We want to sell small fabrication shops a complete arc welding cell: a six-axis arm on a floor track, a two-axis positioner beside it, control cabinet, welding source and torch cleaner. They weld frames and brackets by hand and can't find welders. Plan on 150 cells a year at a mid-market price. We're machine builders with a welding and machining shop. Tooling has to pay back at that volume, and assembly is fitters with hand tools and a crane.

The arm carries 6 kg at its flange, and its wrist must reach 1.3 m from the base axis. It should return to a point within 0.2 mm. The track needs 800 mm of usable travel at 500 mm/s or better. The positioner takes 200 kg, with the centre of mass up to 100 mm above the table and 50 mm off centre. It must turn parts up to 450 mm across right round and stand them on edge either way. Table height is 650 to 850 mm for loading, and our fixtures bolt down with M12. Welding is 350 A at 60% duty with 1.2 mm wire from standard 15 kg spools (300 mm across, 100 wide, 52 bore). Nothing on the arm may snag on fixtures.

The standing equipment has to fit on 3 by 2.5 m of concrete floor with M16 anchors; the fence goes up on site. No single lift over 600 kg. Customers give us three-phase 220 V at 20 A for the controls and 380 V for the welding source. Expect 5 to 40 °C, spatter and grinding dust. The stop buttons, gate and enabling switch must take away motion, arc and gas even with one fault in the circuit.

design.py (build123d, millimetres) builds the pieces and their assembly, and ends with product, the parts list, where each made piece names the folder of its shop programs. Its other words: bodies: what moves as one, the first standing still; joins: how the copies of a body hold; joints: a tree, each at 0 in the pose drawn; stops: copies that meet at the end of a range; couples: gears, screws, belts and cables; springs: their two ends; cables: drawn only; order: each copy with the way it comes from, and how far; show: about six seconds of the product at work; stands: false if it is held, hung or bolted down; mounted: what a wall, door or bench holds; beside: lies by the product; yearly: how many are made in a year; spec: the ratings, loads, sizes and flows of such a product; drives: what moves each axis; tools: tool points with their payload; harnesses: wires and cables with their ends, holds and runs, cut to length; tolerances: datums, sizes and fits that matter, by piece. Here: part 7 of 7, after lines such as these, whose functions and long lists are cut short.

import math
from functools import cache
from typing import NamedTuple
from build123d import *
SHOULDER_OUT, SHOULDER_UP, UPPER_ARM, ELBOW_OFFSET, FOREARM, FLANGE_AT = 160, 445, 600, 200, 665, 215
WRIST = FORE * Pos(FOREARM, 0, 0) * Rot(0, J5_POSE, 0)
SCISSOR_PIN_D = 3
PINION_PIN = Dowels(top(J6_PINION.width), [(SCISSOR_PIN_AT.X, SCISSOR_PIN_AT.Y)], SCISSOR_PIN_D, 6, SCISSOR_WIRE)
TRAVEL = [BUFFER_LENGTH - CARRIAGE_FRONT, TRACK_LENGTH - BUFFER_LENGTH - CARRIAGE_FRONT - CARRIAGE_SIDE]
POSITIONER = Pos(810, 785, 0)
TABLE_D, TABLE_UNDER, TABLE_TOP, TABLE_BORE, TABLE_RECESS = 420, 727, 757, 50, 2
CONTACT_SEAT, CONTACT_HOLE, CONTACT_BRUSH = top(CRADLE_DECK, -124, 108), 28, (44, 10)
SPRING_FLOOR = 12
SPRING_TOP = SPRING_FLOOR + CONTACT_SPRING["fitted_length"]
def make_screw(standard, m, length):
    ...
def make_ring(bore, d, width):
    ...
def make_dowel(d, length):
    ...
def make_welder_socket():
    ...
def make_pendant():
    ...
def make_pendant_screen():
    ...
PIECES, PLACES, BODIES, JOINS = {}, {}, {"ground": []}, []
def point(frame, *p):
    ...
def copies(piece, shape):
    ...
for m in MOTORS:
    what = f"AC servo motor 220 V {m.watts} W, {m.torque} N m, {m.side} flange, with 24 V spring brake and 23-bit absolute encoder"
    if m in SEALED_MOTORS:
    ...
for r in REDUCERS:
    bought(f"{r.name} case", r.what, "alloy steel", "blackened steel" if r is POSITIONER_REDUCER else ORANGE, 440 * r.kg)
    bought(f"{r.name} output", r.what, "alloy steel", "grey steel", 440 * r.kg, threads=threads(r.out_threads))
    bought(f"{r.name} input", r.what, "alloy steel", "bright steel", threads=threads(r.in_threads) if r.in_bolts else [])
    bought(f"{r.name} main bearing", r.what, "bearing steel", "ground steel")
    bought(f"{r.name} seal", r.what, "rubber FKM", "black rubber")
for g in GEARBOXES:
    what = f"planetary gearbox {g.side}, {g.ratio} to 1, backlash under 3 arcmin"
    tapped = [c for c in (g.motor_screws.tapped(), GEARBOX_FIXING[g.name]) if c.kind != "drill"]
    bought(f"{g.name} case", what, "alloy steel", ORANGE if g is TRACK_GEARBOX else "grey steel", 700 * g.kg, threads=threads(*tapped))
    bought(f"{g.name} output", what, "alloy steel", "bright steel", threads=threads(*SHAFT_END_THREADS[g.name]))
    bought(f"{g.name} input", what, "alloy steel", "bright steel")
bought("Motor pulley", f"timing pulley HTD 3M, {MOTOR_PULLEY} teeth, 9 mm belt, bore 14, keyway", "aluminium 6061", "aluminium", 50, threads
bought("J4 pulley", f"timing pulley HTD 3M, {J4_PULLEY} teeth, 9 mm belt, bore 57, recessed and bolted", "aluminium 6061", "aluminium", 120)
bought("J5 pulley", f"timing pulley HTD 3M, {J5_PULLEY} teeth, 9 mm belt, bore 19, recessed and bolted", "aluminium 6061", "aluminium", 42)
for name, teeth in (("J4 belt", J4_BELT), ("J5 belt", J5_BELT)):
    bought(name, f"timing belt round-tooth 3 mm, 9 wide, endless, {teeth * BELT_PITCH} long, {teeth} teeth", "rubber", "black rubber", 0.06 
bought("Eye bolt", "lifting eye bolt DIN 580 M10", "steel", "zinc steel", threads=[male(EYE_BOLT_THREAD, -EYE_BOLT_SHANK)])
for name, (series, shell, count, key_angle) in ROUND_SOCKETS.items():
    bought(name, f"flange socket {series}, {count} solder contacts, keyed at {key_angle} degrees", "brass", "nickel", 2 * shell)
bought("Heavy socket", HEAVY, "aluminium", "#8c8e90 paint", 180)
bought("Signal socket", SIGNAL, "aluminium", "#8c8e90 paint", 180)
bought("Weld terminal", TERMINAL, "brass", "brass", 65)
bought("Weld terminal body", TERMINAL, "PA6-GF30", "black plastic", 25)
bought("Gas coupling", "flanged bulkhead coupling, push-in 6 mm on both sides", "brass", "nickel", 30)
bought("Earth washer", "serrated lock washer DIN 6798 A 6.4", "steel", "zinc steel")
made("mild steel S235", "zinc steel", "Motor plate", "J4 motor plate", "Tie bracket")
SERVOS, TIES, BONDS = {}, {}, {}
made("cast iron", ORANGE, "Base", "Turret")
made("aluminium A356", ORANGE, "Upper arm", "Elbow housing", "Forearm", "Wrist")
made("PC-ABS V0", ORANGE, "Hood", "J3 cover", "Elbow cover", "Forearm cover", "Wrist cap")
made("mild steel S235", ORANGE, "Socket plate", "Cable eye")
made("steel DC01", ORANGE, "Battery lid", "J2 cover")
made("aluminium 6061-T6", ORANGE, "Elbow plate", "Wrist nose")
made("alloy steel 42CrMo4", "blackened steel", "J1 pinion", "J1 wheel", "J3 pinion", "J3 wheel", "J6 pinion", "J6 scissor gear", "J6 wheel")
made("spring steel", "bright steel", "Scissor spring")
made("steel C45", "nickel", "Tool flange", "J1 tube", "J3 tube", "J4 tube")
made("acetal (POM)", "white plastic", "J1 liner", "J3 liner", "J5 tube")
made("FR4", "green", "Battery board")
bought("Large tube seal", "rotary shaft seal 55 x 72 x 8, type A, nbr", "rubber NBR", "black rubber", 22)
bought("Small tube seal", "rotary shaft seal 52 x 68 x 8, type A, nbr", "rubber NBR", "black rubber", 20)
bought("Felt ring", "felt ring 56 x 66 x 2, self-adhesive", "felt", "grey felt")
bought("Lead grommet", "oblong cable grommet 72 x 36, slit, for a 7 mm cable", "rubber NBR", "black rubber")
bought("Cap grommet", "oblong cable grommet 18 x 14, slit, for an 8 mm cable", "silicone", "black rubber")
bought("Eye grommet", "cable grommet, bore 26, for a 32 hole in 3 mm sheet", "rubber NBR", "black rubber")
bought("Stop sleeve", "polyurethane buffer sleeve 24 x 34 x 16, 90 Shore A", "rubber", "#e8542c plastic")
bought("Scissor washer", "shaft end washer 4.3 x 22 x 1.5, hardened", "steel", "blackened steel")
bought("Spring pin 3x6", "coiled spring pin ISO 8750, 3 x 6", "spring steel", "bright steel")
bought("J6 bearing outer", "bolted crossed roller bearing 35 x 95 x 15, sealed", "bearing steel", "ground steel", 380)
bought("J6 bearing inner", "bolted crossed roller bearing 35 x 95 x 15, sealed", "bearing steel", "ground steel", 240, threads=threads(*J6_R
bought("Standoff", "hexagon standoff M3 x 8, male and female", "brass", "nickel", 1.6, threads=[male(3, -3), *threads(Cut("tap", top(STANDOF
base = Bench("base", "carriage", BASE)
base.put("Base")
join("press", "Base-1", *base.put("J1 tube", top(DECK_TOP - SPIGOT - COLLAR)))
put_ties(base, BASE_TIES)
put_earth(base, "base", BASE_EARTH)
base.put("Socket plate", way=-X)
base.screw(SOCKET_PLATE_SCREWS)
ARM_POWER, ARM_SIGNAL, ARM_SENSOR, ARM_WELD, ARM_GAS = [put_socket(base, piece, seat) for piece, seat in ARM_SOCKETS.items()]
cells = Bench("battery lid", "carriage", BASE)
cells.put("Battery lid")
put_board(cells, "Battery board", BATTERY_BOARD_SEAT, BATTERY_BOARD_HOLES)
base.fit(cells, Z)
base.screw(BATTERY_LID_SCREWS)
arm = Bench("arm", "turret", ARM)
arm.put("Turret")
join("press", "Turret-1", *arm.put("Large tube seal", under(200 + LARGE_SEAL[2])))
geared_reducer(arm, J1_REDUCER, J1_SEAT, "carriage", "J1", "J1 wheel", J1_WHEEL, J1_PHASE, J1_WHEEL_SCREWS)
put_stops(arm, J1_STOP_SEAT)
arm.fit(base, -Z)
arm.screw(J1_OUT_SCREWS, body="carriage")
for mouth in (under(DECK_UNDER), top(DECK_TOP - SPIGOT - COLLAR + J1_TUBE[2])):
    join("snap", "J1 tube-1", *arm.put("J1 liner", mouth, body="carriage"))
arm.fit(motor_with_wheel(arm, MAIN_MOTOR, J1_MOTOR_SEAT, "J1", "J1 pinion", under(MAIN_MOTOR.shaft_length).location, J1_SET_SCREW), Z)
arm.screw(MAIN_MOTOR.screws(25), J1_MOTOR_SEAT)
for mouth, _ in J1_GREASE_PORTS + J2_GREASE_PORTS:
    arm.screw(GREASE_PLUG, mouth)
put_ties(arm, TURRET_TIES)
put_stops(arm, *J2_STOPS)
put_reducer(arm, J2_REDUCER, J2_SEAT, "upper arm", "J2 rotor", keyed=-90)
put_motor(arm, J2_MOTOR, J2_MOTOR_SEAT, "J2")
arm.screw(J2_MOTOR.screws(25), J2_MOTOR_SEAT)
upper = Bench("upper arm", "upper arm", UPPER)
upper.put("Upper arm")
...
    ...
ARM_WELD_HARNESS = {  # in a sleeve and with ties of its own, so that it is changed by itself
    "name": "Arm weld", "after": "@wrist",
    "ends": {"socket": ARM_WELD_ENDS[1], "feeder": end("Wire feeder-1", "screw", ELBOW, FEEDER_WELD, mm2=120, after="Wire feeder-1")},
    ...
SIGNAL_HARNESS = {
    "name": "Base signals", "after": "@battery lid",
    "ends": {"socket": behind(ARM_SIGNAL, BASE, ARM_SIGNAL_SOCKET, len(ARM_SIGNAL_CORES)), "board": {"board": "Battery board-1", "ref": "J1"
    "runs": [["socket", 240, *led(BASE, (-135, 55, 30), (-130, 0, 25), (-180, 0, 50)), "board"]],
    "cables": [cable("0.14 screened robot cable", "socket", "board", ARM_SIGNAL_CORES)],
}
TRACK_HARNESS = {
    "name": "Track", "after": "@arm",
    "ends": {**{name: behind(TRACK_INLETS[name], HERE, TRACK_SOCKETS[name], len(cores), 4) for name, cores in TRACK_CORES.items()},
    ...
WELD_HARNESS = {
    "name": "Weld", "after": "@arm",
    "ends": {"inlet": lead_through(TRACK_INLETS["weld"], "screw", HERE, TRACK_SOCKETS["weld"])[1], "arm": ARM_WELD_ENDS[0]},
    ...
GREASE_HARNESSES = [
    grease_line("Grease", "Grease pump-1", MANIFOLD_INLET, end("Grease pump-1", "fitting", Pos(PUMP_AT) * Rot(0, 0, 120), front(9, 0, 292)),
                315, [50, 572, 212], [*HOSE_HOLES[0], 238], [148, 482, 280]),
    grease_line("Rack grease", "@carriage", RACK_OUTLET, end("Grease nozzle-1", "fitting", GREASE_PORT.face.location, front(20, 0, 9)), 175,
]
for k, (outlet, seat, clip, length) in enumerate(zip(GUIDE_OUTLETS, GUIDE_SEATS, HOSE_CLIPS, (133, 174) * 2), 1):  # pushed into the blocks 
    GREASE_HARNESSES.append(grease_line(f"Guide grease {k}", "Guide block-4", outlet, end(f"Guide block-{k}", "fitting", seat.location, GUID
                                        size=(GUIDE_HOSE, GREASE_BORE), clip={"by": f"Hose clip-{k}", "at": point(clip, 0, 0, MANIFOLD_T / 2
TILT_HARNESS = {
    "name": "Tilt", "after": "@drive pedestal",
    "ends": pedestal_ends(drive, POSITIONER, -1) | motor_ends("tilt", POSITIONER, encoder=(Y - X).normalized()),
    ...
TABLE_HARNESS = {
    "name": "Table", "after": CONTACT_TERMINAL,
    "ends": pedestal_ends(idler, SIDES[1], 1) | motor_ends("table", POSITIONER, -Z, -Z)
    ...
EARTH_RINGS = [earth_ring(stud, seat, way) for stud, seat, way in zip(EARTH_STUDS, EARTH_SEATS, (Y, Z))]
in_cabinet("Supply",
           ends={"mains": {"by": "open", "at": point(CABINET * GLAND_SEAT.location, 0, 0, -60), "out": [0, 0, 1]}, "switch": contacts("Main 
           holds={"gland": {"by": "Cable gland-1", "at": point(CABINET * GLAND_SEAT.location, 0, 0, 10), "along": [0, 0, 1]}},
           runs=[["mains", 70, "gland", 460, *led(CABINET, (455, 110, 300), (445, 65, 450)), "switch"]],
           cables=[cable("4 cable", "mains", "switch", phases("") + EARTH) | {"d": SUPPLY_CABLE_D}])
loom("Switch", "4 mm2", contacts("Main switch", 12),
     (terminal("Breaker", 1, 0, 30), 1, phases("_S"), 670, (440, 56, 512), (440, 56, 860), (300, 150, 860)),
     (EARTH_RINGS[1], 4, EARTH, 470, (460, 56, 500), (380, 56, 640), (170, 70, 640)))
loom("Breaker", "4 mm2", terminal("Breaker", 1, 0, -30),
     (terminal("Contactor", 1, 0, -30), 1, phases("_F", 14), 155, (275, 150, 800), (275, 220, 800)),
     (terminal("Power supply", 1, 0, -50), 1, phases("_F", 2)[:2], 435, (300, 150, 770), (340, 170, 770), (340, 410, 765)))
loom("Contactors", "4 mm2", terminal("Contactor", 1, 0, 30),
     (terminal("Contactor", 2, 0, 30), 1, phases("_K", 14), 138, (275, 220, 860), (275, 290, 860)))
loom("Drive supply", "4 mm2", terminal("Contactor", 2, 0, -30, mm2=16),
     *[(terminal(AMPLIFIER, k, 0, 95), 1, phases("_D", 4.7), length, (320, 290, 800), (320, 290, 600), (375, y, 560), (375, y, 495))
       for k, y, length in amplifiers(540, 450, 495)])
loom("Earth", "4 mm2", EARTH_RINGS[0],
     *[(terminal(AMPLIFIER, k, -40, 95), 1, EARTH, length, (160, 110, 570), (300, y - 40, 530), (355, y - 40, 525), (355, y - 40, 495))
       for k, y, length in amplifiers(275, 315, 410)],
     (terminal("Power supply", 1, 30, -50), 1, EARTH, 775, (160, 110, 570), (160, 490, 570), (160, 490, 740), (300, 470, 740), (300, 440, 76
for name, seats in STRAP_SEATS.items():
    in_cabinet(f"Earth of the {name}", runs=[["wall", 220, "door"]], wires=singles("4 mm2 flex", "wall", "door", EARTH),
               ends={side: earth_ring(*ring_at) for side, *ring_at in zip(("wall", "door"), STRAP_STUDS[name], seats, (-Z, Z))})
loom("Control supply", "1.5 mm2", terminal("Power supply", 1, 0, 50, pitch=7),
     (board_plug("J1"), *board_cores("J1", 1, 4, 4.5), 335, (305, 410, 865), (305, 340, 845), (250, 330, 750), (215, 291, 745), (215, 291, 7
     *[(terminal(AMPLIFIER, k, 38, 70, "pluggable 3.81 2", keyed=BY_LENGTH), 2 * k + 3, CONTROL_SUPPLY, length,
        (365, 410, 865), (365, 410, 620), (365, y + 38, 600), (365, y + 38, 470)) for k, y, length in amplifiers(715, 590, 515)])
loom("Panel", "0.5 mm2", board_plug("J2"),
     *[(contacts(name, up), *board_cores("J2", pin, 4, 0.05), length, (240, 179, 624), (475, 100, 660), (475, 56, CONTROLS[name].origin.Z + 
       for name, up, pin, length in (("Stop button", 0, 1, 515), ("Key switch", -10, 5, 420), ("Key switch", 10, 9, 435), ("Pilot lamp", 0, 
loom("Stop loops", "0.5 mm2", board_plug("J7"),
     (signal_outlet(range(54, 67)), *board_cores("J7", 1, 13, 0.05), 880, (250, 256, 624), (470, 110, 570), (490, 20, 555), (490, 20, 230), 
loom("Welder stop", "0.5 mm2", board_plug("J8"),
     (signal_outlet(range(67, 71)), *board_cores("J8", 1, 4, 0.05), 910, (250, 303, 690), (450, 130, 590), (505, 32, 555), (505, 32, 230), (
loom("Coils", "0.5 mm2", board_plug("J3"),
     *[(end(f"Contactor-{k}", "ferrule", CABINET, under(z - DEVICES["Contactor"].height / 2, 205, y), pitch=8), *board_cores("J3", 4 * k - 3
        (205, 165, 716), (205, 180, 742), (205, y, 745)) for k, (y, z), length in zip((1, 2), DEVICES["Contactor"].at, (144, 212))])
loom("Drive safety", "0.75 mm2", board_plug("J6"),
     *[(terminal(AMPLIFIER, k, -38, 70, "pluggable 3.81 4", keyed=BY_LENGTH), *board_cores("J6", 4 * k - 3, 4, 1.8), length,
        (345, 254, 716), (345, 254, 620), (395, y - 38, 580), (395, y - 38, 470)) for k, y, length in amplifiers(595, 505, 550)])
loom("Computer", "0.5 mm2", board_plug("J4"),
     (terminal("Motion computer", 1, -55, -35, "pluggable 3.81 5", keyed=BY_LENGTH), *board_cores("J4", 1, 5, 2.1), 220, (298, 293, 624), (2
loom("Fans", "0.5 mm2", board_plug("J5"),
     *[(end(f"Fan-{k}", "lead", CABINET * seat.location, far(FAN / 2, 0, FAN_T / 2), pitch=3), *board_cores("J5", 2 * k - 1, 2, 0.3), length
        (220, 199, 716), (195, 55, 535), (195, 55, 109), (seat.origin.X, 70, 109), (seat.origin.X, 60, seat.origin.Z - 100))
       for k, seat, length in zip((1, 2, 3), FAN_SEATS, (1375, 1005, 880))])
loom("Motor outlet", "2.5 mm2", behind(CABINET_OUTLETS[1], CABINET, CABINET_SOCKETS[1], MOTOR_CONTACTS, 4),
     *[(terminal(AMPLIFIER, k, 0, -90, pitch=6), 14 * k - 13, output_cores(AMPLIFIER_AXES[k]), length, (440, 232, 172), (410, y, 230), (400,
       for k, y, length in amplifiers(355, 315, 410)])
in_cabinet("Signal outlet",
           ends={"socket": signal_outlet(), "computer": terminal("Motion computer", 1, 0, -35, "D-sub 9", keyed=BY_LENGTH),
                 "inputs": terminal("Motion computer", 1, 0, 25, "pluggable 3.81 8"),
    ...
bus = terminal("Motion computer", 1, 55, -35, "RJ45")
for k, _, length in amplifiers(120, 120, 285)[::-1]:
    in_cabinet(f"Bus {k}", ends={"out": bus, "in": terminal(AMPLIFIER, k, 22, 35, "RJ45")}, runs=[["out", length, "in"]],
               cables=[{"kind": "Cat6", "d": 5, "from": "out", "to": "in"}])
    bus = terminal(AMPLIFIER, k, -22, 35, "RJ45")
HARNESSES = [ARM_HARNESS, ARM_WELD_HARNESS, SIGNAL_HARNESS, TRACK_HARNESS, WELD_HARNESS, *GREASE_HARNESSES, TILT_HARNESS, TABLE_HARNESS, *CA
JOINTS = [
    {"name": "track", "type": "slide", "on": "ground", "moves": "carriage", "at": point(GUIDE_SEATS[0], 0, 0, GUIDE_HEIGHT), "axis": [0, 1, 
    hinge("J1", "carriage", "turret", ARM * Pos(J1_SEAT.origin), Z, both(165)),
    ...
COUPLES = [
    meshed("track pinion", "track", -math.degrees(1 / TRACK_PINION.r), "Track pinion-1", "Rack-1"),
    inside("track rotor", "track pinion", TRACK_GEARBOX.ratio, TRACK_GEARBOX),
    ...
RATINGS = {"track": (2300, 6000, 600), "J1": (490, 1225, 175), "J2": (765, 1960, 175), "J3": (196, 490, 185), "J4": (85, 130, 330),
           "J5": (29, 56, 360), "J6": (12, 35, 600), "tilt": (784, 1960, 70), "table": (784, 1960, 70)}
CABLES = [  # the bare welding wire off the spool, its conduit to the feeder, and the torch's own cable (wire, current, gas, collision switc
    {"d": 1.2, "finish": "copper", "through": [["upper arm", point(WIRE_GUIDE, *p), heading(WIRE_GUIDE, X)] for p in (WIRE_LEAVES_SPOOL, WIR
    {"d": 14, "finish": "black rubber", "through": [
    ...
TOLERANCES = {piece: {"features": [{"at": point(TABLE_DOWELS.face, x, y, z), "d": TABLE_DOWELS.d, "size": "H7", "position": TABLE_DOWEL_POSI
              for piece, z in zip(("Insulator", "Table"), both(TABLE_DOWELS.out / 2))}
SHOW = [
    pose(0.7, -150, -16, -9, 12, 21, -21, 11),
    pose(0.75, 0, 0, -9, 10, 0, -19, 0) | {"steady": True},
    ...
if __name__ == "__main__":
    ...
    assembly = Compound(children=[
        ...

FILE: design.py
        *copies("Welder socket", make_welder_socket()),  # Welder socket
        *copies("Pendant", make_pendant()),  # Pendant
        *copies("Pendant screen", make_pendant_screen()),  # Pendant screen
        *copies("Cap screw M5x10", make_screw("ISO4762", 5, 10)),  # Cap screw M5x10
        *copies("Cap screw M4x12", make_screw("ISO4762", 4, 12)),  # Cap screw M4x12
        *copies("Cap screw M4x8", make_screw("ISO4762", 4, 8)),  # Cap screw M4x8
        *copies("Cap screw M3x6", make_screw("ISO4762", 3, 6)),  # Cap screw M3x6
        *copies("Button screw M4x10", make_screw("ISO7380", 4, 10)),  # Button screw M4x10
        *copies("Cap screw M10x35", make_screw("ISO4762", 10, 35)),  # Cap screw M10x35
        *copies("Cap screw M5x20", make_screw("ISO4762", 5, 20)),  # Cap screw M5x20
        *copies("Cap screw M12x35", make_screw("ISO4762", 12, 35)),  # Cap screw M12x35
        *copies("Set screw M6x10", make_screw("ISO4026", 6, 10)),  # Set screw M6x10
        *copies("Cap screw M8x25", make_screw("ISO4762", 8, 25)),  # Cap screw M8x25
        *copies("Set screw M8x8", make_screw("ISO4026", 8, 8)),  # Set screw M8x8

        *copies("Cap screw M8x35", make_screw("ISO4762", 8, 35)),  # Cap screw M8x35
        *copies("Cap screw M6x30", make_screw("ISO4762", 6, 30)),  # Cap screw M6x30
        *copies("Cap screw M4x16", make_screw("ISO4762", 4, 16)),  # Cap screw M4x16
        *copies("Set screw M4x6", make_screw("ISO4026", 4, 6)),  # Set screw M4x6
        *copies("Cap screw M4x20", make_screw("ISO4762", 4, 20)),  # Cap screw M4x20
        *copies("Set screw M4x10", make_screw("ISO4026", 4, 10)),  # Set screw M4x10
        *copies("Cap screw M8x30", make_screw("ISO4762", 8, 30)),  # Cap screw M8x30
        *copies("Cap screw M3x14", make_screw("ISO4762", 3, 14)),  # Cap screw M3x14
        *copies("Cap screw M3x18", make_screw("ISO4762", 3, 18)),  # Cap screw M3x18
        *copies("Cap screw M3x10", make_screw("ISO4762", 3, 10)),  # Cap screw M3x10
        *copies("Cap screw M4x25", make_screw("ISO4762", 4, 25)),  # Cap screw M4x25
        *copies("Cap screw M3x25", make_screw("ISO4762", 3, 25)),  # Cap screw M3x25
        *copies("Cap screw M3x16", make_screw("ISO4762", 3, 16)),  # Cap screw M3x16
        *copies("Cap screw M3x8", make_screw("ISO4762", 3, 8)),  # Cap screw M3x8
        *copies("Button screw M5x12", make_screw("ISO7380", 5, 12)),  # Button screw M5x12
        *copies("Cap screw M5x12", make_screw("ISO4762", 5, 12)),  # Cap screw M5x12
        *copies("Button screw M4x8", make_screw("ISO7380", 4, 8)),  # Button screw M4x8
        *copies("Cap screw M10x25", make_screw("ISO4762", 10, 25)),  # Cap screw M10x25
        *copies("Set screw M8x12", make_screw("ISO4026", 8, 12)),  # Set screw M8x12
        *copies("Cap screw M10x20", make_screw("ISO4762", 10, 20)),  # Cap screw M10x20
        *copies("Cap screw M5x50", make_screw("ISO4762", 5, 50)),  # Cap screw M5x50
        *copies("Cap screw M8x20", make_screw("ISO4762", 8, 20)),  # Cap screw M8x20
        *copies("Cap screw M5x16", make_screw("ISO4762", 5, 16)),  # Cap screw M5x16
        *copies("Cap screw M16x35", make_screw("ISO4762", 16, 35)),  # Cap screw M16x35
        *copies("Cap screw M5x30", make_screw("ISO4762", 5, 30)),  # Cap screw M5x30
        *copies("Cap screw M6x16", make_screw("ISO4762", 6, 16)),  # Cap screw M6x16
        *copies("Cap screw M16x40", make_screw("ISO4762", 16, 40)),  # Cap screw M16x40
        *copies("Cap screw M6x12", make_screw("ISO4762", 6, 12)),  # Cap screw M6x12
        *copies("Button screw M5x16", make_screw("ISO7380", 5, 16)),  # Button screw M5x16
        *copies("Cap screw M12x30", make_screw("ISO4762", 12, 30)),  # Cap screw M12x30
        *copies("Cap screw M12x70", make_screw("ISO4762", 12, 70)),  # Cap screw M12x70
        *copies("Cap screw M6x8", make_screw("ISO4762", 6, 8)),  # Cap screw M6x8
        *copies("Button screw M6x8", make_screw("ISO7380", 6, 8)),  # Button screw M6x8
        *copies("Button screw M5x8", make_screw("ISO7380", 5, 8)),  # Button screw M5x8
        *copies("Cap screw M6x20", make_screw("ISO4762", 6, 20)),  # Cap screw M6x20
        *copies("Cap screw M16x25", make_screw("ISO4762", 16, 25)),  # Cap screw M16x25
        *copies("Button screw M4x12", make_screw("ISO7380", 4, 12)),  # Button screw M4x12
        *copies("Low head screw M12x45", make_screw("DIN7984", 12, 45)),  # Low head screw M12x45
        *copies("Spring pin 3x6", make_ring(SCISSOR_PIN_D / 2, SCISSOR_PIN_D, PINION_PIN.length)),  # Spring pin 3x6
        *copies("Dowel 4x10", make_dowel(4, 10)),  # Dowel 4x10
        *copies("Dowel 8x30", make_dowel(8, 30)),  # Dowel 8x30
        *copies("Dowel 12x20", make_dowel(12, 20)),  # Dowel 12x20
        *copies("Dowel 12x30", make_dowel(12, 30)),  # Dowel 12x30
    ])

product = {
    "name": "Arc welding cell with six-axis arm, floor track and two-axis positioner",
    "yearly": 150,
    "pieces": PIECES,
    "bodies": BODIES,
    "joins": JOINS,
    "joints": JOINTS,
    "couples": COUPLES,
    "stops": [{"joint": "track", "at": at, "between": ["Carriage-1", buffer]} for at, buffer in zip(TRAVEL, ("Buffer-1", "Buffer-3"))],
    "drives": [{"joint": axis, "by": SERVOS[axis][3][:2], "rated": rated, "peak": peak, "speed": speed, "brake": True} for axis, (rated, peak, speed) in RATINGS.items()],
    "tools": [{"on": "Tool flange-1", "at": point(WRIST, FLANGE_AT, 0, 0), "payload_kg": 6}, {"on": "Table-1", "at": point(POSITIONER, 0, 0, TABLE_TOP), "payload_kg": 200}],
    "springs": [{"copy": "Contact spring-1", "from": ["cradle", point(POSITIONER * CONTACT_SEAT.location, 0, 0, SPRING_FLOOR)], "to": ["cradle", point(POSITIONER * CONTACT_SEAT.location, 0, 0, SPRING_TOP)]}],
    "tolerances": TOLERANCES,
    "harnesses": HARNESSES,
    "cables": CABLES,
    "order": cell.steps,
    "show": SHOW,
    "stands": False,
    "mounted": [*TRACK_FEET, *FRAME_FEET, "Post foot-1"],  # anchored to the shop floor; cabinet and welder stand free
    "beside": ["Pendant-1", "Pendant screen-1"],  # the operator holds it, on its lead
    "spec": {"grams": 910000},
}
